**500 W AC servo motor, 86 mm flange**

**Who it is for**
- Builders of robots and machine axes who need a compact motor that starts, stops and holds position under a separate amplifier.
- Middle-priced product, 20,000 a year.

**Performance**
- 500 W at 3,000 rpm, 4,500 rpm at most
- 1.59 N m continuous, 5.9 N m peak
- Continuous rating in 40 °C air, bolted to a 300 × 300 × 12 mm aluminium plate
- Rotor inertia below 1.1 kg cm², with little cogging at creep speed
- Shaft load: 340 N radial, 20.5 mm from the mounting face, with 200 N axial push or pull
- Bearing life of 12,000 h at 3,000 rpm under that radial load and push

**Must fit**
- Flange 86 mm square; pilot 80 h7, 3 mm high; four M6 screws on a 100 mm circle, fitted from the motor's side
- Shaft 16 h6, ending 35 mm from the mounting face; key 5 × 5 × 25; M5 thread in the end
- Amplifier: 200 V class, three-phase, 3.9 A rated, 15 A peak
- Feedback: 5 V at up to 0.25 A; 2,000 pulses a turn and an index over three RS-422 pairs; pole position at power-up
- Fuses and stop circuit are in the amplifier. No holding brake.

**Size and environment**
- At most 140 mm long behind the mounting face, and 3.5 kg
- Cable outlets at most 60 mm from the shaft's axis
- Power and signal leads from one side, each with at least 150 mm free and a plug
- IP55; oil may stand against the shaft end

**Maker**
- A motor firm with machining, presswork, winding, moulding, electronics and assembly, and outside suppliers of castings, forgings, extrusions, sheet metal, rubber and standard parts.

The designer's answer:

**What the brief sets**

Rated torque at rated speed is 1.59 × 314 = 500 W. The bearings will stand 68.5 mm apart, with the radial load 35 mm ahead of the front one. That one carries 340 × 103.5/68.5 = 514 N, and the rear one 174 N.

**Getting the power into 86 mm**

1. **The core is the outer wall.** An aluminium housing round the core is the usual choice. A 4 mm wall would cut the coils' radial room from 10.7 to 6.7 mm. So the laminated yoke fills the full 86 mm and is clamped between two brackets. Its heat goes straight to the air and the brackets.

2. **Corner channels.** Channels of 14 × 14 mm let M6 screws and a key reach the flange from behind. A 10 mm screw head has 1.3 mm to the channel walls. Four M4 × 65 tie screws stand beside the channels. At 1.6 N m each pulls about 1.6/(0.2 × 0.004) = 2,000 N. Friction of 0.15 × 8,000 = 1,200 N far exceeds the 5.9/0.04 = 148 N that peak torque puts on the joint.

3. **Twelve teeth, eight poles.** A distributed winding would cross 45° at each end, 24 mm at a radius of 30 mm. A coil round one tooth crosses about 12 mm, which saves copper and length.

4. **Teeth separate from the yoke.** In a one-piece stator the wire must enter through narrow slot mouths. Here the teeth are joined at the 45 mm bore by 0.5 mm bridges. Wound bobbins slide on from outside, and the teeth then dovetail into the yoke. The price is some flux leaking through the bridges, and 0.05 mm of play at each dovetail.

5. **Winding.** Each coil has 60 turns of 0.67 mm wire, four in series per phase. The mean turn is about 88 mm, so a phase has 0.0172 × 21.1/0.353 = 1.03 ohm. Copper loss at 3.9 A is 3 × 3.9² × 1.03 = 47 W cold. Bobbins are PPS-GF40, for the heat. Epoxy fills the slots, carries heat to the iron and backs the laminated wall against water.

**A light rotor that runs smoothly**

6. **Surface magnets.** Sixteen NdFeB magnets sit on a 37 mm laminated core, under 0.3 mm of glass tape. This leaves 0.4 mm of running clearance. At 4,500 rpm each magnet pulls 0.00415 × 0.020 × 471² = 18 N, little for the tape.

7. **Two rows, 7.5° apart.** Twelve teeth and eight poles cog 24 times a turn, every 15°. An offset of half that sets the rows against each other. One lamination serves both rows, as half the stack is turned over.

8. **Shaft in C45.** Bending at the front bearing is 32 × 340 × 35/(π × 17³) = 25 MPa. Peak torsion on the 13 mm circle left beside the output keyway is 14 MPa.

**Holding a 0.3 mm optical gap**

9. **Locate the shaft at the encoder.** If the front bearing located it, growth over 88 mm of motor would reach the code disc. So a 6202 at the rear, about 20 mm from the disc, is clamped by both rings. A 6203 in front slides in its bore and takes up the stack's length tolerance. A wave washer loads it with 70 N (43 to 85), and an O-ring keeps its outer ring from creeping.

10. **Bearing life.** The rear bearing sees 200 + 85 N axially: 0.56 × 174 + 1.6 × 285 = 553 N equivalent. With a 7.65 kN rating that is (7,650/553)³ = 2,650 million turns, or 14,700 h. The front one reaches about 35,000 h.

11. **Encoder.** A 40 mm glass disc turns between an infrared emitter and a photodiode array. A shim under the hub sets the gap. Keyways and dowels leave about 2° of error between disc and winding, so the encoder's base turns 8° each way before it is locked.

**Keeping oil and water out**

12. **No screw hole leads inside from the front.** The tie threads are blind, and a lip seal runs on the shaft. Flange sealant closes both core joints, and a gasket and tape the cover's. Each cable passes a squeezed rubber bush. Behind it a crimped ferrule, trapped in the outlet cap, takes pull and twist.

13. **Cables.** The power cable has four 0.75 mm² cores, with earth screwed to the rear bracket. The signal cable is screened. The case may run near 90 °C, so cores are PTFE and jackets a 125 °C grade.

**How it is made at 20,000 a year**

- Brackets, cover, caps and encoder base: die-cast A380, which needs draft and even walls. Bearing seats, spigots and other locating faces are machined.
- Laminations: stamped from 0.5 mm M400-50A. The yoke is welded in four grooves, and its ends are ground to 80 H7 for the spigots.
- Bobbins: moulded in one piece, so no seam lies between wire and tooth.
- Shaft: turned, hardened under the seal, ground. Encoder hub: turned aluminium.
- Flat gasket: die-cut nitrile. Cap gaskets and bushes: moulded FKM.
- Bought: bearings, seals, magnets, wire, optics, screws, plugs.

**Order of assembly**

1. Weld and grind the yoke. Wind the bobbins, slide them onto the teeth, and push these into the yoke.
2. Add the phase barriers and connection board, solder the leads, and pour the resin.
3. Build, magnetise and balance the rotor. Press on its front bearing.
4. Fit the rear bearing, retainer and earth lug in the rear bracket, and close it onto the stator.
5. Lower this over the rotor, pressing the rear bearing home by its inner ring.
6. Stand the front bracket on its flange with washer and O-ring. Lower the rest in, held in line by a jig, and fit the tie screws and shaft seal.
7. Fit the power outlet, then encoder base, disc and board. Trim and lock.
8. Fit cover, signal outlet, plugs, tape, key and labels.

For service, the encoder is reached by cutting the tape and undoing four cover screws. The potted stator can't be rewound.

**Check against the brief**

- Continuous 1.59 N m, 500 W: to be tested. The estimate is 0.46 N m/A × 3.9 A = 1.79 N m before friction.
- Peak 5.9 N m: not shown. The estimate at 15 A is 5.9 before friction, so the shaft gets slightly less. The coils need more turns (66 fit), with voltage and heat worked out again, then a test.
- 4,500 rpm: to be tested. It needs an estimated 165 V of the 200.
- Heat at 40 °C: to be tested. The hottest spot is estimated at 134 °C, within class F.
- Inertia: met, about 0.9 of 1.1 kg cm² (core with the shaft inside it 0.42, magnets 0.26, balance plates 0.09, the rest 0.12).
- Cogging: to be tested.
- Shaft load: strength met. Bending and peak torsion together make 35 MPa, or 105 with a notch factor of 3, against about 250 that C45 bears in rotating bending. A pull is held by the hub's M3 screw, which clamps with about 0.8/(0.2 × 0.003) = 1,300 N against 200 N. Encoder reading under a 200 N pull: to be tested, as the gap may open by 0.17 mm. If signals fail, the rear bearing needs less axial play.
- Bearing life: met for fatigue, 14,700 h at the rear against 12,000. Grease life near 90 °C has to be worked out from the bearing maker's data.
- Flange, pilot, screws, shaft, key and thread: met, with 86 mm square, 80 h7 × 3, four M6 on 100, 16 h6 ending 35 mm from the face, 5 × 5 × 25 and M5.
- Feedback: 2,000 lines, index and pole tracks are provided; signals and current to be tested. At power-up the board must send pole position over the same three pairs.
- Length: met, 123 of 140 mm. Mass: met, as the parts add up to less than 3 kg of the 3.5 allowed.
- Outlets: met, 54.5 of 60 mm from the axis.
- Leads: met, over 180 mm free each against 150, both from the top, with plugs.
- IP55, and oil standing at the shaft end: to be tested. The seal's sprung side faces the oil.
- Middle price: not costed; quotes for 20,000 a year are needed.

**Weak spots**

- There is no thermostat. Still open: the buyer must confirm that the amplifier limits overload, or the winding needs a sensor.
- Separate dies for yoke, teeth and rotor waste steel that one nested die would use.
- Each encoder is trimmed by hand while it runs.

design.py (build123d, millimetres) builds the pieces and their assembly, and ends with product, the parts list, where each made piece names the folder of its shop programs. Its other words: bodies: what moves as one, the first standing still; joins: how the copies of a body hold; joints: a tree, each at 0 in the pose drawn; flexible: thin and springy; order: each copy with the way it comes from, and how far; show: about six seconds of the product at work; stands: false if it is held, hung or bolted down; mounted: what a wall, door or bench holds; part_of: the larger machine; in_place: wound, tied or threaded where it sits; carries: the load of its use; yearly: how many are made in a year; spec: the ratings, loads, sizes and flows of such a product; drives: what moves each axis; harnesses: wires and cables with their ends, holds and runs, cut to length; tolerances: datums, sizes and fits that matter, by piece. Part 1 of 2:

FILE: design.py
"""500 W AC servo motor, 86 mm flange: 12 teeth, 8 poles, optical incremental encoder, no brake."""
import functools
import math

from build123d import *


# Body
FRAME, BODY_L = 86, 123
CHANNEL, CHANNEL_R, EDGE_R = 14, 6.5, 4  # corner channels that let a key reach the mounting screws
DRAFT, CORE_DRAFT, STOCK, CAST_R, CORE_R, LEAD_IN = 0.6, 2, 0.5, 1, 0.6, 0.4
ROOM_R, RIBS, RIB_W = 38.5, 8, 4  # room for the end turns in both brackets
SPIGOT_D, SPIGOT_PLAY, SPIGOT_H = 80, 0.02, 2.5  # an unbroken ring centres each bracket in the yoke, H7/g6
DOWEL, DOWEL_DEPTH, DOWEL_SPOT, DOWEL_HOLE = (3, 8), 4.5, (39.5, 17.5), 3.2  # and an ISO 2338 pin clocks it
REAM_STOCK, REAM_RUNOUT = 0.2, 1
EAR = (37, 23)  # middle of each of the eight ears beside the channels
EAR_CORE_D, EAR_CORE_DEPTH, LEAD_CORE = 6, 12.5, (3.1, 9)  # the ears are cored out, with a lead for the tap drill
TIE_SPOTS = [(a * EAR[0], b * EAR[1]) for a in (1, -1) for b in (1, -1)]
COVER_SPOTS = [(y, x) for x, y in TIE_SPOTS]
CLEAR = {2.5: 2.9, 3: 3.4, 4: 4.5, 6: 6.6}  # ISO 273 medium
PITCH = {2.5: 0.45, 3: 0.5, 4: 0.7, 5: 0.8}
SLOT_WASHER, EARTH_WASHER = (7, 3.2, 0.5), (9, 4.3, 0.8)  # ISO 7089 M3 and M4
LOCK_WASHER, HUB_SHIM = (7.6, 4.1, 0.9), (18, 12, 0.5)  # DIN 127 B M4 and DIN 988

# Front bracket: its bearing floats, and a wave washer pushes it and the rotor toward the encoder
FRONT_L, FLANGE_T, FLANGE_R = 26.5, 8, 6
EDGE_BREAK = 0.3  # round the mounting face and its holes
PILOT_D, PILOT_H, MOUNT_PCD = 80, 3, 100  # IEC 60072 flange FF100: pilot 80, four M6 on a 100 circle
RECESS_R, RECESS_DEPTH, FRONT_WEB = (18.5, 35), 2, 7
FRONT_BEARING, FRONT_HUB_R, FRONT_FLOAT = (17, 24.4, 40, 12), 24, 1  # 6203: bore, inner ring, outside, width
BALL_SHARE = 0.14  # radius of a ball over the difference of outside and bore
SEAL_D, SEAL_W, SEAL_SEAT, SEAL_STOP_D = 30, 7, 4.3, 27
WAVE_D, WAVE_BORE, WAVE_T, WAVE_H, WAVE_SEAT = 39.5, 33, 0.45, 2.5, 6  # 4.7 high when free; 70 N as fitted, 43 to 85 N over all tolerances
CREEP_CORD, CREEP_GROOVE_D, CREEP_GROOVE_W = 1.5, 42.4, 2  # an O-ring keeps the outer ring from creeping round
FRONT_SEAT = WAVE_SEAT + WAVE_H
FRONT_MIDDLE, FRONT_HUB_END = FRONT_SEAT + FRONT_BEARING[3] / 2, FRONT_SEAT + FRONT_BEARING[3] + FRONT_FLOAT
FRONT_RIB_H, TIE_THREAD = 12, 10

# Stator: the yoke's end sheets reach past the teeth and take the spigots
SHEET, ACTIVE_SHEETS, END_SHEETS = 0.5, 56, 6  # stacks are gauged under the press, and take a sheet more or less to hold their length within 0.25
YOKE_L, STACK_L = SHEET * (ACTIVE_SHEETS + 2 * END_SHEETS), SHEET * ACTIVE_SHEETS
WELD_HEIGHT, WELD_R, WELD_DEPTH = 37.5, 1.2, 0.7  # grooves for the TIG seams across the sheets
TEETH, STATOR_BORE, YOKE_BORE = 12, 45, 78
TOOTH_W, SHOE_BACK, BRIDGE_T, BRIDGE_W = 6.5, 24, 0.5, 3
DOVETAIL_NECK, DOVETAIL_W, DOVETAIL_H, PUNCH_R = 3.8, 5.4, 1.6, 0.3
TOOTH_PLAY, ENTRY_PLAY = 0.05, 0.25  # on every face of a tooth's end: in the yoke, where resin fills it, and in the sheets that lead it in
TOOTH_ANGLES, SLOT_MIDDLES = [(k + 0.5) * 360 / TEETH for k in range(TEETH)], [k * 360 / TEETH for k in range(TEETH)]
LINER_W, LINER_END, LINER_R, CHEEK_T, CHEEK_OUT, BOBBIN_DRAFT = 8.3, 1.5, 1.2, 1, 36.7, 0.5
LINER_MOUTH, BOBBIN_R = (TOOTH_W + 0.35, STACK_L + 1.2), 0.5  # a wound bobbin slides over its tooth, whose edges clear its round inside corners
INNER_CHEEK, OUTER_CHEEK, WIRE_POST = (6.3, 3.8), (9.4, 6.8), (1.25, 8)  # half width and reach past the stack
WIRE_D, TURNS, COIL_BUILD, TAIL_R, TAIL_L = 0.67, 60, (2, 4.95), (25.5, 34.5), 10.3  # the window has room for 66 turns of grade 2 wire
BARRIER, BARRIER_R, BARRIER_START = (12.3, STACK_L + 13, 0.25), 3, 25  # a strip between each two coils, kept in by the connection board
GATE_TAB = 8  # reach of the outer cheek's front tab: it sits in a pocket of the pouring mould, so that the gate on its tip stands clear of the resin
RESIN_R, RESIN_END_R, RESIN_STEP_R, RESIN_REACH, RESIN_BACK_T, RESIN_LEAD_IN = 38, 37, (29, 33), (5.5, 7.5), 1.8, (1, 2)
BOARD_T, LINK_BOARD_D, LINK_BOARD_BORE, TAIL_HOLE = 1.6, 73, 46, 1
LEAD_ANGLES, LEAD_HOLE, LEAD_D = (60, 90, 120), 1.4, 1.7  # U, V and W
# By calculation the winding gives 0.46 N m an ampere when warm and 5.9 N m at 15 A, with 1.03 ohm a phase, and needs 165 V at 4,500 rpm

# Rotor
SHAFT_D, SHAFT_OUT, SHAFT_STEP, SHAFT_THREAD, CENTRE_OVER = 16, 35, 5, 12, 0.8  # 16 h6 with a DIN 332 M5 centre
KEY_W, KEY_L, KEY_DEPTH, KEY_MIDDLE, KEY_NIP = 5, 25, 3, 20.5, 0.03  # DIN 6885 A in a P9 keyway
COLLAR_D, ROTOR_BORE, KNURL_OVER, NECK_D, JOURNAL_OVER = 22, 20, 0.08, 19, 0.005  # journals k5
TAB_W, TAB_H, WAY_DEPTH, WAY_PLAY = 3, 1, 1.2, 0.05  # keyways in line clock the rotor sheets by a tab, and the encoder's hub by a pin
POLES, ROTOR_D, ROTOR_SHEETS, SKEW, POLE_RIB = 8, 37, 60, 7.5, (1.2, 0.7)
ROTOR_L = SHEET * ROTOR_SHEETS
MAGNET_L, MAGNET_T, MAGNET_EDGE, MAGNET_ARC, WRAP_T = 14.8, 3.3, 1.3, 40.5, 0.3  # the gap between the rows takes up the core's tolerance
PLATE_D, PLATE_T, PLATE_PCD, PLATE_HOLE = 42, 2, 31, 3

# Rear bracket: its bearing is clamped by both rings, and locates the shaft next to the code disc
REAR_L, REAR_FLOOR, REAR_RIB_H = 29.5, 26.5, 7
REAR_BEARING, REAR_SEAT, REAR_HUB_R, SEAT_RELIEF_D, SHAFT_PASS_D = (15, 21.4, 35, 11), 17, 21.5, 30.5, 19  # 6202
RETAINER_D, RETAINER_T, RETAINER_PCD, RETAINER_HOLE, RETAINER_NIP, RETAINER_THREAD, BOSS_D = 53, 3, 43, 3.6, 0.25, 6, 9
REAR_HUB_END, REAR_SHOULDER = REAR_SEAT + RETAINER_NIP, REAR_SEAT + REAR_BEARING[3]
DECK_D, DECK_H, REGISTER_D, REGISTER_H, REGISTER_PLAY = 77.6, 1.5, 22, 2, 0.02  # pilots for cover and encoder
DECK = REAR_L + DECK_H
TIE_L, TIE_SEAT, TIE_HEAD_D = 65, 23, 7.6
EARTH_SPOT, EARTH_THREAD, LUG_D, LUG_T, LUG_L, LUG_BARREL, LUG_ANGLE = (22.5, -22.5), 7, 8, 0.8, 11, (3.4, 5), 60
EARTH_SEAT = REAR_FLOOR - REAR_RIB_H - 1
PAD_START, PAD_INSIDE = 2.5, 37  # thicker wall under the cap screws

# Encoder, with heights from the rear bracket's deck
BASE_D, BASE_T, SHROUD_R, SHROUD_H, SHROUD_GAP = 75, 2.5, (21, 23.2), 13, 14
POST_R, POST_D, POST_ANGLES, POST_THREAD = 25, 7, (30, 150, 270), 7.5
PIN, PIN_DEPTH, PIN_ANGLES, PIN_HOLE, PIN_SLOT = (2.5, 6), 4, (345, 110), 2.55, 3.1  # two ISO 2338 pins place the board, by a hole and a slot
PIN_NIP = 0.01  # the pins' seats in base and hub are reamed under size, as only the press holds them
SLOT_R, SLOT_ARC, BASE_THREAD, BASE_BOSS = 33.5, 16, 6, (7, 5.5)  # the slots trim the 2 degrees that keyways and dowels leave, and are locked with the encoder running
SLOT_ANGLES = (90, 270)
TRACK_R, EMITTER_ANGLE, EMITTER_SEAT, NEST, NEST_H, WINDOW_W = 16.5, 310, 4.8, (9.4, 10), 8.5, 6.4
EMITTER_D, EMITTER_H, EMITTER_FLANGE, EMITTER_TAB, EMITTER_LEAD, EMITTER_PLAY = 4.7, 5.2, (5.4, 0.3), 1, (0.45, 2.54, 2.2), 0.1  # JEDEC TO-46; leads: wire, pitch, cropped length
EMITTER_BOARD, EMITTER_LIFT, EMITTER_HOLE = (8.5, 5.6, 0.8), 0.5, 0.75  # from the emitter to its wires, width, thickness
DISC_D, DISC_BORE, DISC_T, DISC_SEAT, DISC_PLAY = 40, 12, 1, 11, 0.1  # the play is the room for centring the tracks
DISC_LAND_D, BOND_LINE = 14, 0.1  # the glass rests on a land; round it a layer of elastic adhesive lets the hub grow when warm
OPTICAL_GAP = 0.3  # set under preload; the rated thrust closes it by 0.02, and as a pull opens it by 0.17 at most
STUB_D, STUB_END, STUB_PLAY, STUB_THREAD, STUB_WAY_L = 12, 7.5, 0.005, 9, 4
HUB_START = REAR_SHOULDER + HUB_SHIM[2] - DECK
HUB_D, SKIRT_D, SKIRT_L, HUB_BORE_L, HUB_PIN_Z, HUB_NOSE_L, HUB_GRIP_D, HUB_L, HUB_HEAD = 22, 18, 5.5, 11, 8, 2, 8.5, 18.5, (6, 3)
HUB_SEAT = DISC_SEAT - HUB_START
MASK, DETECTOR = (6, 7, 0.5), (7, 9, 1.8)
POST_H = DISC_SEAT + DISC_T + OPTICAL_GAP + MASK[2] + DETECTOR[2]
ENCODER_BOARD_D, ENCODER_BOARD_BORE, BOARD_HOLE = 60, 10, 2.7

# Cover, band and labels
COVER_WALL, COVER_FLOOR, COVER_EDGE_R, COVER_HEAD_D, COVER_HEAD_DEPTH, COVER_THREAD = 3.1, 3, 2, 6.2, 4, 6
COVER_GASKET_T, SQUEEZE = 0.5, 0.2
BAND_START, BAND_W, FILM_T = 84.5, 12, 0.15
NAMEPLATE, NAMEPLATE_X = (40, 26, 1.5), -44  # length, height, corner radius
BARCODE, BARCODE_X = (12, 49, 0.5), -74.5
CAUTION, CAUTION_AT = (34, 12, 0.5), (-7, -5.5)

# Outlets: lengths count from the two screws, heights from the seat
CAP_GASKET_T, COLLAR_T, CAP_HEAD_D, BUSH_NIP, SEAT_MARGIN, CAP_DRAFT = 1.5, 0.9, 5.2, 0.35, 1.5, 3
CAP_THREAD, CAP_RIB, BUSH_BEAD = 4.4, (7.1, 3), (1.4, 1.3)
FERRULE_FLANGE_T, FERRULE_PLAY, FERRULE_RIB, CRIMP, JACKET_PAST = 0.6, 0.15, 1, 0.1, 0.6  # the crimp sinks a tenth into the cable
POWER = dict(x=-68, seat=42.6, front=14, back=13.5, half=16.5, corner=(5, 7), ledge=5.4, high=11.9, lean=4.2, screw=13, head=6.3,
             roof=[(15.7, 5.4), (15, 7.9), (8.3, 11.9)], cable=7, axis=5.8, bush=(2.5, 7.5), bush_d=9.6, bead=False,
             ferrule=(-2, 7.6, 9.6), room=(-9.8, 6, 9.4), hole=(-4, 12, 12), collar=5.2, rib=10, gasket=(-12.2, 7.5, 9))
SIGNAL = dict(x=-110, seat=42.1, front=7.5, back=7, half=14, corner=(4, 7), ledge=4.4, high=10.8, lean=2.8, screw=10, head=4.3,
              roof=[(13.4, 4.4), (7.8, 10.8)], cable=5.6, axis=5.1, bush=(4.2, 7.5), bush_d=7.8, bead=True,
              ferrule=(0.7, 6.2, 8.2), room=(-4.4, 4, 7.8), hole=(-0.6, 7, 10), collar=3.5, rib=6, gasket=(-5.7, 7.5, 6.8))
BUSH_FLANGE = (1.4, 12, 6, 9.8)  # thickness, half width at foot and top, height
POWER_PLUG, SIGNAL_PLUG, PLUG_R, PLUG_WALL, PLUG_MOUTH, PLUG_RIB = (17, 15, 42), (17, 13, 30), 3.5, 1.4, 16, (1.4, 2.4, 24)
SLEEVE_T, SLEEVE_CONE, SLEEVE_BEND_R, POTTING_H, POTTING_LAP, PLUG_TURN = 0.4, 4, 60, 4.5, 1.2, 30
POWER_END = dict(at=[-131.5, 50, 109], lean=7, cable=POWER["cable"], cuff=5, bore=4.8, bend=29, tilt=27, plug=POWER_PLUG)  # where the jacket ends, and its shrunk sleeve
SIGNAL_END = dict(at=[-78.5, 58, 65], lean=17, cable=SIGNAL["cable"], cuff=7, bore=4.2, bend=17, tilt=0, plug=SIGNAL_PLUG)

# Stations along the axis, from the mounting face
AXIS_Z = FRAME / 2
REAR_X = -FRONT_L - YOKE_L
MIDDLE_X = -FRONT_L - YOKE_L / 2
STACK_X, ROTOR_X = MIDDLE_X + STACK_L / 2, MIDDLE_X + ROTOR_L / 2
LINK_BOARD_X = STACK_X - STACK_L - WIRE_POST[1]
DECK_X = REAR_X - DECK
COVER_X = REAR_X - REAR_L - COVER_GASKET_T * (1 - SQUEEZE)
COVER_L = BODY_L + COVER_X
SHAFT_END = DECK_X - STUB_END
ON_BASE = (Align.CENTER, Align.CENTER, Align.MIN)


def slope(length, degrees=CORE_DRAFT):
    return length * math.tan(math.radians(degrees))


def polar(radius, degrees):
    return radius * math.cos(math.radians(degrees)), radius * math.sin(math.radians(degrees))


def ahead(x):
    """A place on the axis, with z toward the shaft end and y up."""
    return Plane((x, 0, AXIS_Z), x_dir=(0, 1, 0), z_dir=(1, 0, 0)).location


def astern(x):
    """A place on the axis, with z toward the encoder and y up."""
    return Plane((x, 0, AXIS_Z), x_dir=(0, -1, 0), z_dir=(-1, 0, 0)).location


def on_seat(cap):
    return Pos(cap["x"], 0, AXIS_Z + cap["seat"])


def half_section(*points):
    """A closed outline of (radius, z) points, to revolve about z."""
    with BuildSketch(Plane.XZ, mode=Mode.PRIVATE) as section:
        with BuildLine():
            Polyline(*points, close=True)
        make_face()
    return section.sketch


def discs(z, diameter, spots=((0, 0),)):
    with BuildSketch(Plane.XY.offset(z), mode=Mode.PRIVATE) as sketch:
        with Locations(*spots):
            Circle(diameter / 2)
    return sketch.sketch


def body_outline(z=0, inset=0):
    """The square with its four corner channels."""
    side = FRAME - 2 * inset
    with BuildSketch(Plane.XY.offset(z), mode=Mode.PRIVATE) as outline:
        Rectangle(side, side - 2 * CHANNEL)
        Rectangle(side - 2 * CHANNEL, side)
        fillet(outline.vertices().sort_by_distance((0, 0, 0))[4:], EDGE_R - inset)
        fillet(outline.vertices().sort_by_distance((0, 0, 0))[:4], CHANNEL_R + inset)
    return outline.sketch


def rib_outline(z):
    with BuildSketch(Plane.XY.offset(z), mode=Mode.PRIVATE) as outline:
        for angle in range(0, 180, 360 // RIBS):
            Rectangle(2 * ROOM_R + RIB_W, RIB_W, rotation=angle)
    return outline.sketch


def hub_outline(z, radius, bosses):
    with BuildSketch(Plane.XY.offset(z), mode=Mode.PRIVATE) as outline:
        Circle(radius)
        for x, y in bosses:
            SlotCenterPoint((x / 2, y / 2), (x, y), BOSS_D)
        offset(amount=2 * CAST_R)
        offset(amount=-2 * CAST_R)
    return outline.sketch


def cover_room_outline(z):
    with BuildSketch(Plane.XY.offset(z), mode=Mode.PRIVATE) as outline:
        add(body_outline(0, slope(REAR_L, DRAFT) + COVER_WALL))
        Circle(math.hypot(*EAR) + CAST_R, mode=Mode.INTERSECT)
        for x, y in COVER_SPOTS:
            with Locations((x + math.copysign(BOSS_D / 2, x), y + math.copysign(BOSS_D / 2, y))):
                RectangleRounded(2 * BOSS_D, 2 * BOSS_D, BOSS_D / 2, mode=Mode.SUBTRACT)
        offset(amount=-1.5 * CAST_R, kind=Kind.INTERSECTION)
        offset(amount=1.5 * CAST_R)
    return outline.sketch


def drill_depth(size, thread):
    """How deep the tap drill's full diameter goes under a blind thread."""
    return thread + 2 * PITCH[size]


def tapped(size, thread):
    """A blind tapped hole that runs down from z = 0, with its drill's point."""
    core, depth = (size - PITCH[size]) / 2, drill_depth(size, thread)
    with BuildPart(mode=Mode.PRIVATE) as hole:
        revolve(half_section((0, 0), (size / 2, 0), (size / 2, -thread), (core, -thread), (core, -depth), (0, -depth - slope(core, 20))), Axis.Z)
    return hole.part


def reamed(size, depth, nip=0):
    """A blind pin hole that runs down from z = 0, with its drill's point."""
    seat, core, drilled = (size - nip) / 2, (size - REAM_STOCK) / 2, depth + REAM_RUNOUT
    with BuildPart(mode=Mode.PRIVATE) as hole:
        revolve(half_section((0, 0), (seat, 0), (seat, -depth), (core, -depth), (core, -drilled), (0, -drilled - slope(core, 20))), Axis.Z)
    return hole.part


def edges_at(part, z):
    return part.faces().filter_by(Plane.XY).filter_by_position(Axis.Z, z - 0.01, z + 0.01).edges()


def core(z, diameter, depth, spots=((0, 0),)):
    """Drafted, round-edged core pins that start at z."""
    with BuildPart(mode=Mode.PRIVATE) as pins:
        extrude(discs(z, diameter, spots), depth, taper=CORE_DRAFT)
        fillet(edges_at(pins, z + depth), CORE_R)
    return pins.part


MOUNT_SPOTS = [polar(MOUNT_PCD / 2, 45 + 90 * k) for k in range(4)]
FLANGE_HOLES = {"mounting holes": (MOUNT_SPOTS, CLEAR[6]), "cored holes": (TIE_SPOTS, EAR_CORE_D)}
BASE_SPOTS = [polar(SLOT_R, a) for a in SLOT_ANGLES]
PLATE_SPOTS = [polar(PLATE_PCD / 2, k * 360 / POLES) for k in range(POLES)]
RETAINER_SPOTS = [polar(RETAINER_PCD / 2, 90 * k) for k in range(4)]
FRONT_DOWEL_SPOT = (-DOWEL_SPOT[0], DOWEL_SPOT[1])
SPIGOT_R, SWING_R = (SPIGOT_D - SPIGOT_PLAY) / 2, 0.7 * FRAME

# Turned contours of the brackets, as (radius, z)
FLANGE_CONTOUR = [(PILOT_D / 2 - LEAD_IN, PILOT_H), (PILOT_D / 2, PILOT_H - LEAD_IN), (PILOT_D / 2, 0), (SWING_R, 0)]
SEAL_CONTOUR = [(SEAL_D / 2 + LEAD_IN, PILOT_H), (SEAL_D / 2, PILOT_H - 1), (SEAL_D / 2, -SEAL_SEAT), (SEAL_STOP_D / 2, -SEAL_SEAT)]
FRONT_SEAT_CONTOUR = [(FRONT_BEARING[2] / 2 + LEAD_IN, -FRONT_HUB_END), (FRONT_BEARING[2] / 2, LEAD_IN - FRONT_HUB_END), (FRONT_BEARING[2] / 2, -WAVE_SEAT),
                      (SEAL_STOP_D / 2, -WAVE_SEAT)]
SPIGOT_CONTOUR = [(SPIGOT_R - LEAD_IN, -SPIGOT_H), (SPIGOT_R, LEAD_IN - SPIGOT_H), (SPIGOT_R, 0), (SWING_R, 0)]
REAR_SEAT_R = REAR_BEARING[2] / 2
REAR_SEAT_CONTOUR = [(REAR_SEAT_R + LEAD_IN, REAR_HUB_END), (REAR_SEAT_R, REAR_HUB_END + LEAD_IN), (REAR_SEAT_R, REAR_SHOULDER), (SEAT_RELIEF_D / 2 - STOCK, REAR_SHOULDER)]
REGISTER_R = (REGISTER_D - REGISTER_PLAY) / 2
DECK_CONTOUR = [(REGISTER_R - LEAD_IN, DECK + REGISTER_H), (REGISTER_R, DECK + REGISTER_H - LEAD_IN), (REGISTER_R, DECK), (DECK_D / 2 - LEAD_IN, DECK),
                (DECK_D / 2, DECK - LEAD_IN), (DECK_D / 2, REAR_L), (SWING_R, REAR_L)]


def front_bracket_casting():
    """As it leaves the die. The mounting face is at z = 0, the body runs to -z."""
    back, tip, top, hub_end = -FRONT_L - STOCK, -FRONT_L - SPIGOT_H - STOCK, PILOT_H + STOCK, -FRONT_HUB_END - STOCK
    with BuildPart(mode=Mode.PRIVATE) as room:
        extrude(discs(tip, 2 * ROOM_R), -FRONT_WEB - tip, taper=CORE_DRAFT)
        extrude(discs(-FRONT_WEB, 2 * FRONT_HUB_R), hub_end + FRONT_WEB, taper=CORE_DRAFT, mode=Mode.SUBTRACT)
        fillet(edges_at(room, -FRONT_WEB), CAST_R)
        extrude(rib_outline(-FRONT_WEB), -FRONT_RIB_H, taper=CORE_DRAFT, mode=Mode.SUBTRACT)
    with BuildPart(mode=Mode.PRIVATE) as casting:
        # The channels blend into the back of the flange
        extrude(discs(STOCK, 2 * SWING_R), -FLANGE_T - STOCK)
        extrude(body_outline(STOCK), back - STOCK, taper=DRAFT)
        fillet(edges_at(casting, -FLANGE_T).sort_by(SortBy.LENGTH)[:-1], CAST_R)
        with BuildSketch(Plane.XY.offset(STOCK)):
            RectangleRounded(FRAME, FRAME, FLANGE_R)
        extrude(amount=back - STOCK, taper=DRAFT, mode=Mode.INTERSECT)
        extrude(discs(STOCK, PILOT_D + 2 * STOCK), PILOT_H, taper=CORE_DRAFT)
        extrude(discs(back, SPIGOT_D + STOCK + 2 * slope(SPIGOT_H)), -SPIGOT_H, taper=CORE_DRAFT)
        add(room.part, mode=Mode.SUBTRACT)
        revolve(half_section((RECESS_R[0], top), (RECESS_R[0] + 1, -RECESS_DEPTH), (RECESS_R[1] - 1, -RECESS_DEPTH), (RECESS_R[1], top)), Axis.Z, mode=Mode.SUBTRACT)
        fillet(edges_at(casting, -RECESS_DEPTH), CAST_R)
        # Cored bores and holes
        add(core(top, SEAL_D - STOCK, -PILOT_H - SEAL_SEAT), mode=Mode.SUBTRACT)
        add(core(hub_end, FRONT_BEARING[2] - STOCK, FRONT_HUB_END - WAVE_SEAT), mode=Mode.SUBTRACT)
        extrude(discs(-WAVE_SEAT - STOCK, SEAL_STOP_D - 2 * STOCK), WAVE_SEAT, taper=CORE_DRAFT, mode=Mode.SUBTRACT)
        extrude(discs(-FLANGE_T, CLEAR[6] - STOCK, MOUNT_SPOTS), FLANGE_T + STOCK, taper=CORE_DRAFT, mode=Mode.SUBTRACT)
        add(core(back, EAR_CORE_D, FRONT_L - FRONT_WEB + RECESS_DEPTH, COVER_SPOTS), mode=Mode.SUBTRACT)
        add(core(STOCK, EAR_CORE_D, -EAR_CORE_DEPTH, TIE_SPOTS), mode=Mode.SUBTRACT)
        add(core(back, *LEAD_CORE, TIE_SPOTS), mode=Mode.SUBTRACT)
    return casting.part


def make_front_bracket():
    with BuildPart() as bracket:
        add(front_bracket_casting())
        rim = [(r, z - FRONT_L) for r, z in SPIGOT_CONTOUR]
        revolve(half_section(*FLANGE_CONTOUR, *rim[::-1], (ROOM_R - 3, rim[0][1]), (ROOM_R - 3, -FRONT_HUB_END), *FRONT_SEAT_CONTOUR,
                             *SEAL_CONTOUR[::-1]), Axis.Z, mode=Mode.INTERSECT)
        extrude(discs(-FRONT_MIDDLE, CREEP_GROOVE_D), CREEP_GROOVE_W / 2, both=True, mode=Mode.SUBTRACT)
        extrude(discs(0, CLEAR[6], MOUNT_SPOTS), -FLANGE_T, mode=Mode.SUBTRACT)
        chamfer(edges_at(bracket, 0).filter_by(lambda edge: edge.geom_type == GeomType.LINE or edge.distance_to((0, 0, 0)) > MOUNT_PCD / 2), EDGE_BREAK)
        for spots, diameter in FLANGE_HOLES.values():
            with Locations(*spots):
                Cone(0, diameter / 2 + EDGE_BREAK, diameter / 2 + EDGE_BREAK, align=(Align.CENTER, Align.CENTER, Align.MAX), mode=Mode.SUBTRACT)
        with Locations(Pos(*FRONT_DOWEL_SPOT, -FRONT_L) * Rot(180, 0, 0)):
            add(reamed(DOWEL[0], DOWEL_DEPTH), mode=Mode.SUBTRACT)
        with Locations(*[Pos(x, y, -FRONT_L) * Rot(180, 0, 0) for x, y in TIE_SPOTS]):
            add(tapped(4, TIE_THREAD), mode=Mode.SUBTRACT)
    return bracket.part


def cap_ribs(cap, floor, z):
    """They keep the threads blind under a cap whose screws stand at z."""
    deep, past = CAP_RIB
    middle = cap["screw"] - past + cap["rib"] / 2
    with BuildPart(mode=Mode.PRIVATE) as ribs:
        with BuildSketch(Plane.XY.offset(floor)):
            with Locations((middle, cap["seat"]), (-middle, cap["seat"])):
                RectangleRounded(cap["rib"], 2 * deep, 1.5 * CAST_R)
        extrude(amount=z - past - floor, taper=1)
    return ribs.part


def rear_bracket_casting():
    """As it leaves the die. The face on the stator is at z = 0, the body runs to +z."""
    tip = -SPIGOT_H - STOCK
    with BuildPart(mode=Mode.PRIVATE) as room:
        extrude(discs(tip, 2 * ROOM_R), REAR_FLOOR - tip, taper=CORE_DRAFT)
        extrude(hub_outline(REAR_FLOOR, REAR_HUB_R, RETAINER_SPOTS), REAR_HUB_END - STOCK - REAR_FLOOR, taper=CORE_DRAFT, mode=Mode.SUBTRACT)
        fillet(edges_at(room, REAR_FLOOR), CAST_R)
        extrude(rib_outline(REAR_FLOOR), -REAR_RIB_H, taper=CORE_DRAFT, mode=Mode.SUBTRACT)
        extrude(discs(REAR_FLOOR, BOSS_D, [EARTH_SPOT]), EARTH_SEAT - REAR_FLOOR, taper=CORE_DRAFT, mode=Mode.SUBTRACT)
        with BuildSketch(Plane.XY.offset(REAR_FLOOR)):
            with Locations((0, FRAME / 2)):
                Rectangle(FRAME, FRAME - 2 * PAD_INSIDE)
        extrude(amount=PAD_START - REAR_FLOOR, taper=CORE_DRAFT, mode=Mode.SUBTRACT)
        add(cap_ribs(POWER, REAR_FLOOR, REAR_X - POWER["x"]), mode=Mode.SUBTRACT)
        with BuildSketch(Plane.XY.offset(REAR_FLOOR)):
            for a in SLOT_ANGLES:
                SlotCenterPoint(polar(FRAME / 2, a), polar(SLOT_R, a), BASE_BOSS[0])
        extrude(amount=-BASE_BOSS[1], taper=CORE_DRAFT, mode=Mode.SUBTRACT)
    with BuildPart(mode=Mode.PRIVATE) as casting:
        extrude(body_outline(-STOCK), REAR_L + 2 * STOCK, taper=DRAFT)
        extrude(discs(-STOCK, SPIGOT_D + STOCK + 2 * slope(SPIGOT_H)), -SPIGOT_H, taper=CORE_DRAFT)
        extrude(discs(REAR_L + STOCK, DECK_D + STOCK), DECK_H, taper=CORE_DRAFT)
        extrude(discs(DECK + STOCK, REGISTER_D + 2 * STOCK), REGISTER_H, taper=CORE_DRAFT)
        add(room.part, mode=Mode.SUBTRACT)
        # Cored bores and holes
        add(core(REAR_HUB_END - STOCK, REAR_BEARING[2] - STOCK, REAR_SHOULDER - REAR_HUB_END), mode=Mode.SUBTRACT)
        add(core(REAR_SHOULDER - STOCK, SEAT_RELIEF_D, 3 * STOCK), mode=Mode.SUBTRACT)
        extrude(discs(REAR_SHOULDER - STOCK, SHAFT_PASS_D - STOCK), REAR_L, taper=CORE_DRAFT, mode=Mode.SUBTRACT)
        add(core(-STOCK, EAR_CORE_D, REAR_L + STOCK - COVER_THREAD, COVER_SPOTS), mode=Mode.SUBTRACT)
        extrude(discs(-STOCK, CLEAR[4] + 2 * slope(TIE_SEAT + STOCK, 1.2), TIE_SPOTS), TIE_SEAT + STOCK, taper=1.2, mode=Mode.SUBTRACT)
        extrude(discs(TIE_SEAT, TIE_HEAD_D, TIE_SPOTS), REAR_L + STOCK - TIE_SEAT, taper=-CORE_DRAFT, mode=Mode.SUBTRACT)
    return casting.part


def lead_hole(cap, z=0, inset=0):
    """Round, or a slot that passes the cable's inner plug end first."""
    x, along, across = cap["hole"]
    with BuildSketch(Plane.XY.offset(z), mode=Mode.PRIVATE) as outline:
        with Locations((x, 0)):
            if across > along:
                SlotOverall(across - 2 * inset, along - 2 * inset, rotation=90)
            else:
                Circle(along / 2 - inset)
    return outline.sketch


def outlet_cuts(cap, z):
    """The milled seat of a cap whose screws stand at z, its lead hole and its two blind M2.5 threads."""
    seat = Plane((0, cap["seat"], z), x_dir=(0, 0, -1), z_dir=(0, 1, 0))
    with BuildPart(mode=Mode.PRIVATE) as cuts:
        with BuildSketch(seat):
            add(seat_outline(cap))
        extrude(amount=1)
        with BuildSketch(seat):
            add(lead_hole(cap))
        extrude(amount=PAD_INSIDE - 1 - cap["seat"])
        with Locations(*[seat.location * Pos(0, side * cap["screw"]) for side in (1, -1)]):
            add(tapped(2.5, CAP_THREAD))
    return cuts.part


def make_rear_bracket():
    with BuildPart() as bracket:
        add(rear_bracket_casting())
        revolve(half_section(*DECK_CONTOUR, *SPIGOT_CONTOUR[::-1], (RETAINER_D / 2, -SPIGOT_H), (RETAINER_D / 2, REAR_HUB_END), *REAR_SEAT_CONTOUR,
                             (SHAFT_PASS_D / 2, REAR_SHOULDER), (SHAFT_PASS_D / 2, DECK + REGISTER_H)), Axis.Z, mode=Mode.INTERSECT)
        add(outlet_cuts(POWER, REAR_X - POWER["x"]), mode=Mode.SUBTRACT)
        extrude(discs(REAR_L, 3, COVER_SPOTS), -COVER_THREAD, mode=Mode.SUBTRACT)
        with Locations(*[(x, y, DECK) for x, y in BASE_SPOTS]):
            add(tapped(3, BASE_THREAD), mode=Mode.SUBTRACT)
        with Locations(Pos(*EARTH_SPOT, EARTH_SEAT) * Rot(180, 0, 0)):
            add(tapped(4, EARTH_THREAD), mode=Mode.SUBTRACT)
        with Locations(*[Pos(x, y, REAR_HUB_END) * Rot(180, 0, 0) for x, y in RETAINER_SPOTS]):
            add(tapped(3, RETAINER_THREAD), mode=Mode.SUBTRACT)
        with Locations(Pos(*DOWEL_SPOT, 0) * Rot(180, 0, 0)):
            add(reamed(DOWEL[0], DOWEL_DEPTH), mode=Mode.SUBTRACT)
    return bracket.part


def encoder_cover_casting():
    """As it leaves the die. The mouth is at z = 0."""
    floor = COVER_L - COVER_FLOOR
    with BuildPart(mode=Mode.PRIVATE) as room:
        extrude(cover_room_outline(-STOCK), floor + STOCK, taper=1.5)
        fillet(edges_at(room, floor), CORE_R)
        add(cap_ribs(SIGNAL, floor, COVER_X - SIGNAL["x"]), mode=Mode.SUBTRACT)
    with BuildPart(mode=Mode.PRIVATE) as casting:
        extrude(body_outline(-STOCK, slope(REAR_L, DRAFT)), COVER_L + STOCK, taper=DRAFT)
        fillet(edges_at(casting, COVER_L), COVER_EDGE_R)
        add(room.part, mode=Mode.SUBTRACT)
        seat = COVER_L - COVER_HEAD_DEPTH
        extrude(discs(-STOCK, CLEAR[3] + 2 * slope(seat + STOCK, 1.2), COVER_SPOTS), seat + STOCK, taper=1.2, mode=Mode.SUBTRACT)
        extrude(discs(seat, COVER_HEAD_D, COVER_SPOTS), COVER_HEAD_DEPTH, taper=-CORE_DRAFT, mode=Mode.SUBTRACT)
    return casting.part


def make_encoder_cover():
    with BuildPart() as cover:
        add(encoder_cover_casting())
        split(bisect_by=Plane.XY)
        add(outlet_cuts(SIGNAL, COVER_X - SIGNAL["x"]), mode=Mode.SUBTRACT)
    return cover.part


def make_cover_gasket():
    with BuildPart() as gasket:
        with BuildSketch():
            add(body_outline(0, slope(REAR_L, DRAFT)))
            Circle(DECK_D / 2 + LEAD_IN, mode=Mode.SUBTRACT)
            add(discs(0, CLEAR[3], COVER_SPOTS), mode=Mode.SUBTRACT)
        extrude(amount=COVER_GASKET_T)
    return gasket.part


def make_joint_band():
    inset = slope(BAND_START + REAR_X, DRAFT)
    with BuildPart() as band:
        extrude(body_outline(0, inset - FILM_T), BAND_W, taper=DRAFT)
        extrude(body_outline(0, inset), BAND_W, taper=DRAFT, mode=Mode.SUBTRACT)
    return band.part


def cap_outline(cap, z=0):
    """A cap in plan: the cable leaves toward +x, the back corners are cut off."""
    side = [(cap["front"], cap["half"]), (cap["corner"][0] - cap["back"], cap["half"]), (-cap["back"], cap["half"] - cap["corner"][1])]
    with BuildSketch(Plane.XY.offset(z), mode=Mode.PRIVATE) as outline:
        Polygon(*side, *[(x, -y) for x, y in side[::-1]], align=None)
        fillet(outline.vertices(), CAST_R)
    return outline.sketch


def seat_outline(cap):
    with BuildSketch(mode=Mode.PRIVATE) as outline:
        add(cap_outline(cap))
        offset(amount=SEAT_MARGIN)
    return outline.sketch


def arch(x, diameter, axis, foot=0):
    """A round-topped outline across the cable."""
    with BuildSketch(Plane.YZ.offset(x), mode=Mode.PRIVATE) as outline:
        r, lean = diameter / 2, slope(axis - foot, 3)
        with BuildLine():
            ThreePointArc((r, axis), (0, axis + r), (-r, axis))
            Polyline((-r, axis), (-r - lean, foot), (r + lean, foot), (r, axis))
        make_face()
    return outline.sketch


def gable(x, flats, axis):
    """An outline across the cable that takes a hexagon, corner up."""
    with BuildSketch(Plane.YZ.offset(x), mode=Mode.PRIVATE) as outline:
        eaves = axis + slope(flats / 2, 30)
        side = [(flats / 2 + slope(eaves), 0), (flats / 2, eaves)]
        Polygon(*side, (0, axis + slope(flats, 30)), *[(-y, z) for y, z in side[::-1]], align=None)
    return outline.sketch


def gasket_outline(cap, grow=0):
    start, end, half = cap["gasket"]
    with BuildSketch(mode=Mode.PRIVATE) as outline:
        with Locations(((start + end) / 2, 0)):
            RectangleRounded(end - start + 2 * grow, 2 * (half + grow), 2 + grow)
    return outline.sketch


def outlet_cap(cap):
    rise, screws = cap["high"] - cap["ledge"], [(0, cap["screw"]), (0, -cap["screw"])]
    start, half, high = cap["room"]
    anchor, flats, flange = cap["ferrule"]
    end = anchor - FERRULE_PLAY - FERRULE_RIB
    with BuildPart(mode=Mode.PRIVATE) as room:
        with BuildSketch():
            with Locations(((start + end) / 2, 0)):
                RectangleRounded(end - start, 2 * half, 1.8)
        extrude(amount=high, taper=3)
        fillet(edges_at(room, high), 1.2)
    with BuildPart() as hood:
        with BuildSketch(Plane.YZ) as section:
            Polygon(*cap["roof"], *[(-y, z) for y, z in cap["roof"][::-1]], align=None)
            fillet(section.vertices().filter_by(lambda v: v.Y > cap["ledge"] + 1), 2)
        extrude(amount=cap["front"] + cap["back"], both=True)
        extrude(cap_outline(cap, cap["ledge"]), math.hypot(rise, cap["lean"]), dir=Vector(cap["lean"], 0, rise).normalized(), mode=Mode.INTERSECT)
        extrude(cap_outline(cap), cap["ledge"])
        extrude(cap_outline(cap), cap["high"], taper=CAP_DRAFT, mode=Mode.INTERSECT)
        # Room for the cores, pockets for the ferrule and the bush, way for the cable and recess for the gasket
        add(room.part, mode=Mode.SUBTRACT)
        extrude(arch(anchor - FERRULE_PLAY, flange + 2 * FERRULE_PLAY, cap["axis"]), FERRULE_FLANGE_T + 2 * FERRULE_PLAY, mode=Mode.SUBTRACT)
        extrude(arch(anchor, cap["cable"] + 2 * FERRULE_PLAY, cap["axis"]), (start + end) / 2 - anchor, mode=Mode.SUBTRACT)
        extrude(gable(anchor, flats + 2 * FERRULE_PLAY, cap["axis"]), cap["bush"][0] - anchor, mode=Mode.SUBTRACT)
        extrude(arch(cap["bush"][0], cap["bush_d"], cap["axis"]), cap["bush"][1] - cap["bush"][0], mode=Mode.SUBTRACT)
        if cap["bead"]:
            extrude(arch(cap["bush"][0], cap["bush_d"] + BUSH_BEAD[0], cap["axis"]), BUSH_BEAD[1], mode=Mode.SUBTRACT)
        extrude(arch(cap["bush"][0], cap["cable"] + 0.6, cap["axis"]), cap["front"], mode=Mode.SUBTRACT)
        extrude(gasket_outline(cap, 0.3), CAP_GASKET_T * (1 - SQUEEZE), taper=5, mode=Mode.SUBTRACT)
        if cap["front"] > cap["bush"][1]:  # the nose clears the stator
            with Locations((cap["bush"][1] - STOCK, 0, 0)):
                Box(FRAME, FRAME, CAP_GASKET_T * (1 - SQUEEZE), align=(Align.MIN, Align.CENTER, Align.MIN), mode=Mode.SUBTRACT)
        extrude(discs(0, CLEAR[2.5] + 2 * slope(cap["head"]), screws), cap["head"], taper=CORE_DRAFT, mode=Mode.SUBTRACT)
        with BuildSketch(Plane.XY.offset(cap["head"])):
            add(discs(0, CAP_HEAD_D, screws))
            if cap["head"] > cap["ledge"]:  # heads that stand above the ledge have open pockets
                for x, y in screws:
                    SlotCenterPoint((x, 2 * y), (x, y), CAP_HEAD_D)
        extrude(amount=cap["high"], taper=-CORE_DRAFT, mode=Mode.SUBTRACT)
    return hood.part


def make_power_cap():
    return outlet_cap(POWER)


def make_encoder_cap():
    return outlet_cap(SIGNAL)


def cap_gasket(cap):
    """With a collar that lines the lead hole."""
    with BuildPart() as gasket:
        extrude(gasket_outline(cap), CAP_GASKET_T)
        extrude(lead_hole(cap), -cap["collar"], taper=1)
        extrude(lead_hole(cap, CAP_GASKET_T, COLLAR_T), -cap["collar"] - CAP_GASKET_T, taper=1, mode=Mode.SUBTRACT)
    return gasket.part


def make_power_cap_gasket():
    return cap_gasket(POWER)


def make_encoder_cap_gasket():
    return cap_gasket(SIGNAL)


def cable_bush(cap, flange=None):
    """Larger than its pocket, so that the cap squeezes it onto the cable."""
    start, end = cap["bush"]
    with BuildPart() as bush:
        extrude(arch(start, cap["bush_d"] + 2 * BUSH_NIP, cap["axis"], CAP_GASKET_T * (1 - SQUEEZE)), end - start)
        if cap["bead"]:  # takes the cable's pull where the pocket is open in front
            extrude(arch(start, cap["bush_d"] + BUSH_BEAD[0], cap["axis"], CAP_GASKET_T * (1 - SQUEEZE)), BUSH_BEAD[1])
        if flange:
            thick, foot, top, high = flange
            with BuildSketch(Plane.YZ.offset(end)) as face:
                Polygon((foot, 0), (foot, cap["ledge"]), (top, high), (-top, high), (-foot, cap["ledge"]), (-foot, 0), align=None)
                fillet(face.vertices(), CAST_R)
            extrude(amount=thick)
        with Locations((0, 0, cap["axis"])):
            Cylinder(cap["cable"] / 2, FRAME, rotation=(0, 90, 0), mode=Mode.SUBTRACT)
    return bush.part


def make_power_cable_bush():
    return cable_bush(POWER)


def make_encoder_cable_bush():
    return cable_bush(SIGNAL, BUSH_FLANGE)


def cable_ferrule(cap):
    """As crimped on the jacket. In the cap its flange takes pull and push, and its hexagon twist."""
    start, flats, flange = cap["ferrule"]
    with BuildPart() as ferrule:
        Cylinder(flange / 2, FERRULE_FLANGE_T, align=ON_BASE)
        with BuildSketch():
            RegularPolygon(flats / 2, 6, major_radius=False)
        extrude(amount=cap["bush"][0] - start)
        Hole(cap["cable"] * (1 - CRIMP) / 2)
    return ferrule.part


def ferrule_place(cap):
    return on_seat(cap) * Pos(cap["ferrule"][0], 0, cap["axis"]) * Rot(0, 90, 0)


def make_power_cable_ferrule():
    return cable_ferrule(POWER)


def make_encoder_cable_ferrule():
    return cable_ferrule(SIGNAL)


def dovetails(play=0):
    root, tip = math.sqrt((YOKE_BORE / 2) ** 2 - (DOVETAIL_NECK / 2) ** 2), YOKE_BORE / 2 + DOVETAIL_H
    side = [(tip, DOVETAIL_W / 2), (root - PUNCH_R, DOVETAIL_NECK / 2)]
    with BuildSketch(mode=Mode.PRIVATE) as sketch:
        with PolarLocations(0, TEETH, TOOTH_ANGLES[0]):
            Polygon(*side, *[(x, -y) for x, y in side[::-1]], align=None)
        fillet(sketch.vertices().filter_by(lambda v: math.hypot(v.X, v.Y) > tip), PUNCH_R)
        if play:
            offset(amount=play)
    return sketch.sketch


def yoke_sheet(bore, play=None):
    flank = FRAME / 2 - CHANNEL + WELD_R - WELD_DEPTH
    with BuildPart() as lamination:
        with BuildSketch():
            add(body_outline())
            with GridLocations(2 * flank, 2 * WELD_HEIGHT, 2, 2):
                Circle(WELD_R, mode=Mode.SUBTRACT)
            Circle(bore / 2, mode=Mode.SUBTRACT)
            if play:
                add(dovetails(play), mode=Mode.SUBTRACT)
            add(discs(0, CLEAR[4], TIE_SPOTS), mode=Mode.SUBTRACT)
            add(discs(0, DOWEL_HOLE, [DOWEL_SPOT]), mode=Mode.SUBTRACT)
        extrude(amount=SHEET)
    return lamination.part


def make_yoke_lamination():
    return yoke_sheet(YOKE_BORE, TOOTH_PLAY)


def make_stop_lamination():
    """The yoke's front end: it has no grooves, so that the dovetails land on it."""
    return yoke_sheet(SPIGOT_D)


def make_entry_lamination():
    """The yoke's rear end: its wider grooves lead the dovetails in."""
    return yoke_sheet(SPIGOT_D, ENTRY_PLAY)


@functools.cache
def teeth_outline():
    """Twelve teeth, joined at the bore by bridges thin enough to saturate."""
    with BuildSketch(mode=Mode.PRIVATE) as teeth:
        RegularPolygon(SHOE_BACK, TEETH, major_radius=False)
        with PolarLocations(STATOR_BORE / 2 + BRIDGE_T, TEETH):
            RectangleRounded(2 * BRIDGE_W, BRIDGE_W, PUNCH_R, align=(Align.MIN, Align.CENTER), mode=Mode.SUBTRACT)
        with PolarLocations(0, TEETH, TOOTH_ANGLES[0]):
            Rectangle(FRAME / 2, TOOTH_W, align=(Align.MIN, Align.CENTER))
        Circle(YOKE_BORE / 2 - TOOTH_PLAY, mode=Mode.INTERSECT)
        add(dovetails())
        Circle(STATOR_BORE / 2, mode=Mode.SUBTRACT)
    return teeth.sketch


def make_tooth_lamination():
    with BuildPart() as lamination:
        extrude(teeth_outline(), SHEET)
    return lamination.part


CHEEKS = [(SHOE_BACK + CHEEK_T / 2, *INNER_CHEEK), (CHEEK_OUT - CHEEK_T / 2, *OUTER_CHEEK, GATE_TAB)]
COIL_SPAN = (SHOE_BACK + CHEEK_T, CHEEK_OUT - CHEEK_T)


def liner_outline(x, build=0):
    """Round a tooth that lies along x: over its insulator, or over so much winding."""
    with BuildSketch(Plane.YZ.offset(x), mode=Mode.PRIVATE) as outline:
        RectangleRounded(LINER_W + 2 * build, STACK_L + 2 * (LINER_END + build), LINER_R + build)
    return outline.sketch


def cheek_outline(x, half, past, tab=0):
    """With the post that anchors an end of the wire and carries the connection board, and opposite it any tab."""
    with BuildSketch(Plane.YZ.offset(x), mode=Mode.PRIVATE) as outline:
        RectangleRounded(2 * half, STACK_L + 2 * past, LINER_R + half - LINER_W / 2)
        with Locations((0, (tab - WIRE_POST[1]) / 2)):
            Rectangle(2 * WIRE_POST[0], STACK_L + WIRE_POST[1] + tab)
        fillet(outline.vertices().filter_by(lambda v: math.dist((abs(v.X), abs(v.Y)), (WIRE_POST[0], STACK_L / 2 + past)) < BOBBIN_R), BOBBIN_R)
    return outline.sketch


def bobbin_bore(start):
    """It narrows outward from its mouth on the tooth's shoe."""
    grow = 2 * slope(SHOE_BACK - start, BOBBIN_DRAFT)
    with BuildPart(mode=Mode.PRIVATE) as bore:
        with BuildSketch():
            Rectangle(LINER_MOUTH[0] + grow, LINER_MOUTH[1] + grow)
        extrude(amount=CHEEK_OUT - start, taper=BOBBIN_DRAFT)
        fillet(bore.edges().group_by(Axis.Z)[1], BOBBIN_R)
    return Plane.YZ.offset(start) * bore.part


def make_tooth_insulator():
    """A bobbin in one piece: no seam lies between wire and tooth, and both cheeks stand above the winding."""
    rim = CHEEK_T / 2 - slope(2 * OUTER_CHEEK[0], BOBBIN_DRAFT)
    side = [(rim, -2 * OUTER_CHEEK[0]), (CHEEK_T / 2, 0), (rim, 2 * OUTER_CHEEK[0])]
    with BuildPart() as bobbin:
        for cheek in CHEEKS:
            extrude(cheek_outline(*cheek), CHEEK_T, both=True)
        with BuildSketch():  # the cheeks thin toward both sides
            with Locations(*[(x, 0) for x, *_ in CHEEKS]):
                Polygon(*side, *[(-x, -y) for x, y in side], align=None)
        extrude(amount=STACK_L, both=True, mode=Mode.INTERSECT)
        extrude(liner_outline(CHEEKS[0][0]), CHEEKS[1][0] - CHEEKS[0][0])
        fillet(bobbin.edges(Select.NEW), BOBBIN_R)
        add(bobbin_bore(SHOE_BACK), mode=Mode.SUBTRACT)
    return bobbin.part


def make_phase_barrier():
    with BuildPart() as barrier:
        with BuildSketch():
            RectangleRounded(*BARRIER[:2], BARRIER_R, align=Align.MIN)
        extrude(amount=BARRIER[2])
    return barrier.part


BARRIER_PLACES = [Rot(0, 0, a) * Pos(BARRIER_START, BARRIER[2] / 2, -STACK_L / 2 - WIRE_POST[1]) * Rot(90, 0, 0) for a in SLOT_MIDDLES]


def make_stator_coil():
    with BuildPart() as coil:
        loft([liner_outline(x, build).face() for x, build in zip(COIL_SPAN, COIL_BUILD)], ruled=True)
        extrude(liner_outline(0), FRAME, mode=Mode.SUBTRACT)
        chamfer(coil.edges(Select.NEW), BOBBIN_R)  # the first layer's end turns lie in the bobbin's round corners
        extrude(discs(-STACK_L / 2 - TAIL_L, WIRE_D, [(r, 0) for r in TAIL_R]), TAIL_L - LINER_END - 1)  # start and finish of the wire
    return coil.part

def make_stator_encapsulation():
    """Epoxy in the slots, over the end turns, and all round the connection board and the roots of its leads. The front of the bore leads the rotor in."""
    end, bore, (wide, long) = STACK_L / 2, STATOR_BORE / 2, RESIN_LEAD_IN
    low, high, board = end + RESIN_REACH[0], end + RESIN_REACH[1], -end - WIRE_POST[1]
    back = board - BOARD_T - RESIN_BACK_T
    with BuildPart(mode=Mode.PRIVATE) as wound:
        loft([liner_outline(x, build).face() for x, build in zip(COIL_SPAN, COIL_BUILD)], ruled=True)
        extrude(discs(0, WIRE_D, [(r, 0) for r in TAIL_R]), -end - TAIL_L)
        for cheek in CHEEKS:
            extrude(cheek_outline(*cheek), CHEEK_T / 2, both=True)
    barrier, plate = make_phase_barrier(), ring(LINK_BOARD_D, LINK_BOARD_BORE, BOARD_T)
    with BuildPart() as resin:
        revolve(half_section((bore, back), (RESIN_END_R - 1, back), (RESIN_END_R, back + 1), (RESIN_END_R, -high), (RESIN_R, -YOKE_L / 2), (RESIN_R, -end),
                             (YOKE_BORE / 2, -end), (YOKE_BORE / 2, end), (RESIN_R, end), (RESIN_R, YOKE_L / 2), (RESIN_END_R, high),
                             (RESIN_STEP_R[1], high), (RESIN_STEP_R[0], low), (bore + wide, low), (bore, low - long)), Axis.Z)
        with BuildSketch(Plane.XY.offset(-end)):
            add(teeth_outline())
            with PolarLocations(CHEEK_OUT, TEETH, TOOTH_ANGLES[0]):  # the film round the teeth's ends isn't drawn
                Rectangle(TOOTH_W, TOOTH_W, align=(Align.MIN, Align.CENTER))
        extrude(amount=STACK_L, mode=Mode.SUBTRACT)
        with PolarLocations(0, TEETH, TOOTH_ANGLES[0]):
            add(wound.part, mode=Mode.SUBTRACT)
        with Locations(*BARRIER_PLACES):
            add(barrier, mode=Mode.SUBTRACT)
        with Locations((0, 0, board - BOARD_T)):
            add(plate, mode=Mode.SUBTRACT)
        extrude(discs(back, LEAD_D, [polar(TAIL_R[0], a) for a in LEAD_ANGLES]), RESIN_BACK_T, mode=Mode.SUBTRACT)
    return resin.part


def make_connection_board():
    with BuildPart() as board:
        with BuildSketch():
            Circle(LINK_BOARD_D / 2)
            Circle(LINK_BOARD_BORE / 2, mode=Mode.SUBTRACT)
            add(discs(0, TAIL_HOLE, [polar(r, a) for r in TAIL_R for a in TOOTH_ANGLES]), mode=Mode.SUBTRACT)
            add(discs(0, LEAD_HOLE, [polar(TAIL_R[0], a) for a in LEAD_ANGLES]), mode=Mode.SUBTRACT)
        extrude(amount=BOARD_T)
    return board.part


# The shaft's steps from the output end: diameter, and the station where each ends
SHAFT_STEPS = [(SHAFT_D, SHAFT_STEP), (FRONT_BEARING[0] + JOURNAL_OVER, -FRONT_SEAT - FRONT_BEARING[3]), (COLLAR_D, ROTOR_X + PLATE_T),
               (ROTOR_BORE + KNURL_OVER, ROTOR_X - ROTOR_L - 2 * PLATE_T), (NECK_D, REAR_X - REAR_SEAT),
               (REAR_BEARING[0] + JOURNAL_OVER, REAR_X - REAR_SHOULDER + STOCK), (STUB_D - STUB_PLAY, SHAFT_END)]
# The clocking keyways, both open toward the encoder: width, radius of the floor, and the stations of their ends
CLOCKING_WAYS = [(TAB_W + WAY_PLAY, ROTOR_BORE / 2 - WAY_DEPTH, REAR_X - REAR_SEAT - TAB_W, ROTOR_X + PLATE_T - LEAD_IN),
                 (PIN[0] + WAY_PLAY, STUB_D / 2 - WAY_DEPTH, SHAFT_END - TAB_W, SHAFT_END + STUB_WAY_L)]


def shaft_contour():
    """(radius, z) from the output end to the encoder end, with a lead-in on each step."""
    points, start, sizes = [], SHAFT_OUT, [0, *[d for d, _ in SHAFT_STEPS], 0]
    for (d, end), before, after in zip(SHAFT_STEPS, sizes, sizes[2:]):
        if 0 < d - before < 3 * LEAD_IN:  # a plain cone, over which the seal's lip slides
            points += [(d / 2, start - 3 * LEAD_IN)]
        else:
            points += [(d / 2 - LEAD_IN, start), (d / 2, start - 2 * LEAD_IN)] if before < d else [(d / 2, start)]
        if 0 < d - after < 3 * LEAD_IN:  # and one that leads the rotor core on
            points += [(d / 2, end + 3 * LEAD_IN)]
        else:
            points += [(d / 2, end + 2 * LEAD_IN), (d / 2 - LEAD_IN, end)] if after < d else [(d / 2, end)]
        start = end
    return points


def make_shaft():
    with BuildPart() as shaft:
        revolve(half_section((0, SHAFT_OUT), *shaft_contour(), (0, SHAFT_END)), Axis.Z)
        for width, floor, start, end in CLOCKING_WAYS:
            with BuildSketch(Plane.YZ.offset(floor)):
                with Locations((0, (start + end) / 2)):
                    SlotOverall(end - start, width, rotation=90)
            extrude(amount=KEY_W, mode=Mode.SUBTRACT)
        with BuildSketch(Plane.YZ.offset(SHAFT_D / 2 - KEY_DEPTH)):
            with Locations((0, KEY_MIDDLE)):
                SlotOverall(KEY_L - KEY_NIP, KEY_W - KEY_NIP, rotation=90)
        extrude(amount=KEY_W, mode=Mode.SUBTRACT)
        for end, size, thread in ((Pos(0, 0, SHAFT_OUT), 5, SHAFT_THREAD), (Pos(0, 0, SHAFT_END) * Rot(180, 0, 0), 3, STUB_THREAD)):
            mouth = (size + CENTRE_OVER) / 2
            with Locations(end):
                add(tapped(size, thread), mode=Mode.SUBTRACT)
                Cone(0, mouth, mouth / slope(1, 30), align=(Align.CENTER, Align.CENTER, Align.MAX), mode=Mode.SUBTRACT)
    return shaft.part


def make_key():
    with BuildPart() as key:
        with BuildSketch():
            SlotOverall(KEY_L, KEY_W)
        extrude(amount=KEY_W)
        chamfer(edges_at(key, 0) + edges_at(key, KEY_W), 0.3)
    return key.part


def make_rotor_lamination():
    """The poles stand half the skew off the tab; the second half of the stack is turned over."""
    with BuildPart() as lamination:
        with BuildSketch():
            Circle(ROTOR_D / 2)
            with PolarLocations(ROTOR_D / 2, POLES, 180 / POLES + SKEW / 2):  # ribs that place the magnets
                RectangleRounded(2 * POLE_RIB[1], POLE_RIB[0], PUNCH_R)
            Circle(ROTOR_BORE / 2, mode=Mode.SUBTRACT)
            with Locations((ROTOR_BORE / 2, 0)):
                RectangleRounded(2 * TAB_H, TAB_W, PUNCH_R)
        extrude(amount=SHEET)
    return lamination.part


def make_magnet():
    """Thickest in the middle, for a nearly sinusoidal field."""
    r, a = ROTOR_D / 2, MAGNET_ARC / 2
    with BuildPart() as magnet:
        with BuildSketch():
            with BuildLine():
                inner = ThreePointArc(polar(r, a), (r, 0), polar(r, -a))
                outer = ThreePointArc(polar(r + MAGNET_EDGE, -a), (r + MAGNET_T, 0), polar(r + MAGNET_EDGE, a))
                Line(inner @ 1, outer @ 0)
                Line(outer @ 1, inner @ 0)
            make_face()
        extrude(amount=MAGNET_L, dir=(0, 0, 1))
    return magnet.part


def ring(outside, bore, height, holes=None):
    with BuildPart() as part:
        with BuildSketch():
            Circle(outside / 2)
            Circle(bore / 2, mode=Mode.SUBTRACT)
            if holes:
                add(holes, mode=Mode.SUBTRACT)
        extrude(amount=height)
    return part.part


def make_rotor_wrap():
    return ring(ROTOR_D + 2 * (MAGNET_T + WRAP_T), ROTOR_D + 2 * MAGNET_T, ROTOR_L)


def make_balance_plate():
    """The holes are drilled out or filled with putty to balance the rotor."""
    return ring(PLATE_D, ROTOR_BORE, PLATE_T, discs(0, PLATE_HOLE, PLATE_SPOTS))


def make_bearing_retainer():
    return ring(RETAINER_D, SEAT_RELIEF_D, RETAINER_T, discs(0, RETAINER_HOLE, RETAINER_SPOTS))


def inner_ring(bore, land, outside, width):
    with BuildPart() as part:
        add(ring(land, bore, width))
        chamfer(part.edges().filter_by(GeomType.CIRCLE).group_by(SortBy.RADIUS)[0], 0.3)
        with Locations((0, 0, width / 2)):
            Torus((bore + outside) / 4, BALL_SHARE * (outside - bore) + 0.02, mode=Mode.SUBTRACT)  # raceway
    return part.part


def outer_ring(bore, land, outside, width):
    """With the balls and both seals."""
    with BuildPart() as part:
        add(ring(outside, land + 0.1, width))
        chamfer(part.edges().filter_by(GeomType.CIRCLE).group_by(SortBy.RADIUS)[-1], 0.3)
        with Locations((0, 0, width / 2)):
            Torus((bore + outside) / 4, BALL_SHARE * (outside - bore))
        for z in (0, width):
            extrude(discs(z, outside - width / 2), 0.3, both=True, mode=Mode.SUBTRACT)
    return part.part


def make_front_bearing_inner():
    return inner_ring(*FRONT_BEARING)


def make_front_bearing_outer():
    return outer_ring(*FRONT_BEARING)


def make_rear_bearing_inner():
    return inner_ring(*REAR_BEARING)


def make_rear_bearing_outer():
    return outer_ring(*REAR_BEARING)


def make_creep_o_ring():
    with BuildPart() as o_ring:
        Torus((FRONT_BEARING[2] + CREEP_CORD) / 2, CREEP_CORD / 2)
    return o_ring.part


def dowel(size, length):
    """ISO 2338."""
    with BuildPart() as pin:
        Cylinder(size / 2, length, align=ON_BASE)
        chamfer(pin.edges().filter_by(GeomType.CIRCLE), size / 10)
    return pin.part


def make_bracket_dowel():
    return dowel(*DOWEL)


def make_encoder_dowel():
    return dowel(*PIN)


def make_wave_washer():
    wave = (WAVE_H - WAVE_T) / 2
    rims = [Edge.make_spline([(*polar(d / 2, a), wave + polar(wave, 3 * a)[0]) for a in range(0, 360, 10)], periodic=True) for d in (WAVE_BORE, WAVE_D)]
    with BuildPart() as washer:
        extrude(Face.make_surface_from_curves(*rims), amount=WAVE_T, dir=(0, 0, 1))
    return washer.part


def make_shaft_seal():
    """DIN 3760 A; the sprung side faces the driven machine's oil."""
    r, h, w = FRONT_BEARING[0] / 2, (SEAL_D - FRONT_BEARING[0]) / 2, SEAL_W
    case = [(0.93, 0), (1, 0.1), (1, 0.9), (0.93, 1), (0.76, 1), (0.72, 0.95), (0.72, 0.28)]
    lip = [(0.3, 0.28), (0.25, 0.42), (0.3, 0.56), (0.3, 0.76), (0.36, 0.8), (0.36, 0.88), (0.3, 0.95), (0.23, 0.95), (0, 0.72), (0.205, 0.28), (0.22, 0)]
    with BuildPart() as seal:
        with BuildSketch(Plane.XZ):
            Polygon(*[(r + a * h, b * w) for a, b in case], *[(r + a * w, b * w) for a, b in lip], align=None)
            with Locations((r + 0.34 * w, 0.66 * w)):
                Circle(0.07 * w)  # garter spring
        revolve(axis=Axis.Z)
    return seal.part


POST_SPOTS, PIN_SPOTS = [polar(POST_R, a) for a in POST_ANGLES], [polar(POST_R, a) for a in PIN_ANGLES]
PIN_LINE = sum(PIN_ANGLES) / 2 + 90
EMITTER_SPOT = polar(TRACK_R, EMITTER_ANGLE)
EMITTER_LEAD_SPOTS = [polar(EMITTER_LEAD[1] / 2, a) for a in (45, 225)]
EMITTER_WIRE_SPOTS = [(EMITTER_BOARD[0], side * EMITTER_LEAD[1] / 2) for side in (1, -1)]


def emitter_window():
    """Open from below: the emitter's flange seats on its roof, and its board reaches out past the nest."""
    with BuildPart(mode=Mode.PRIVATE) as window:
        with BuildSketch(Plane.XY.offset(EMITTER_SEAT)):
            with PolarLocations(TRACK_R + EMITTER_BOARD[0] / 2, 1, EMITTER_ANGLE):
                SlotCenterToCenter(EMITTER_BOARD[0], WINDOW_W)
        extrude(amount=-EMITTER_SEAT - STOCK, taper=-CAP_DRAFT)
    return window.part
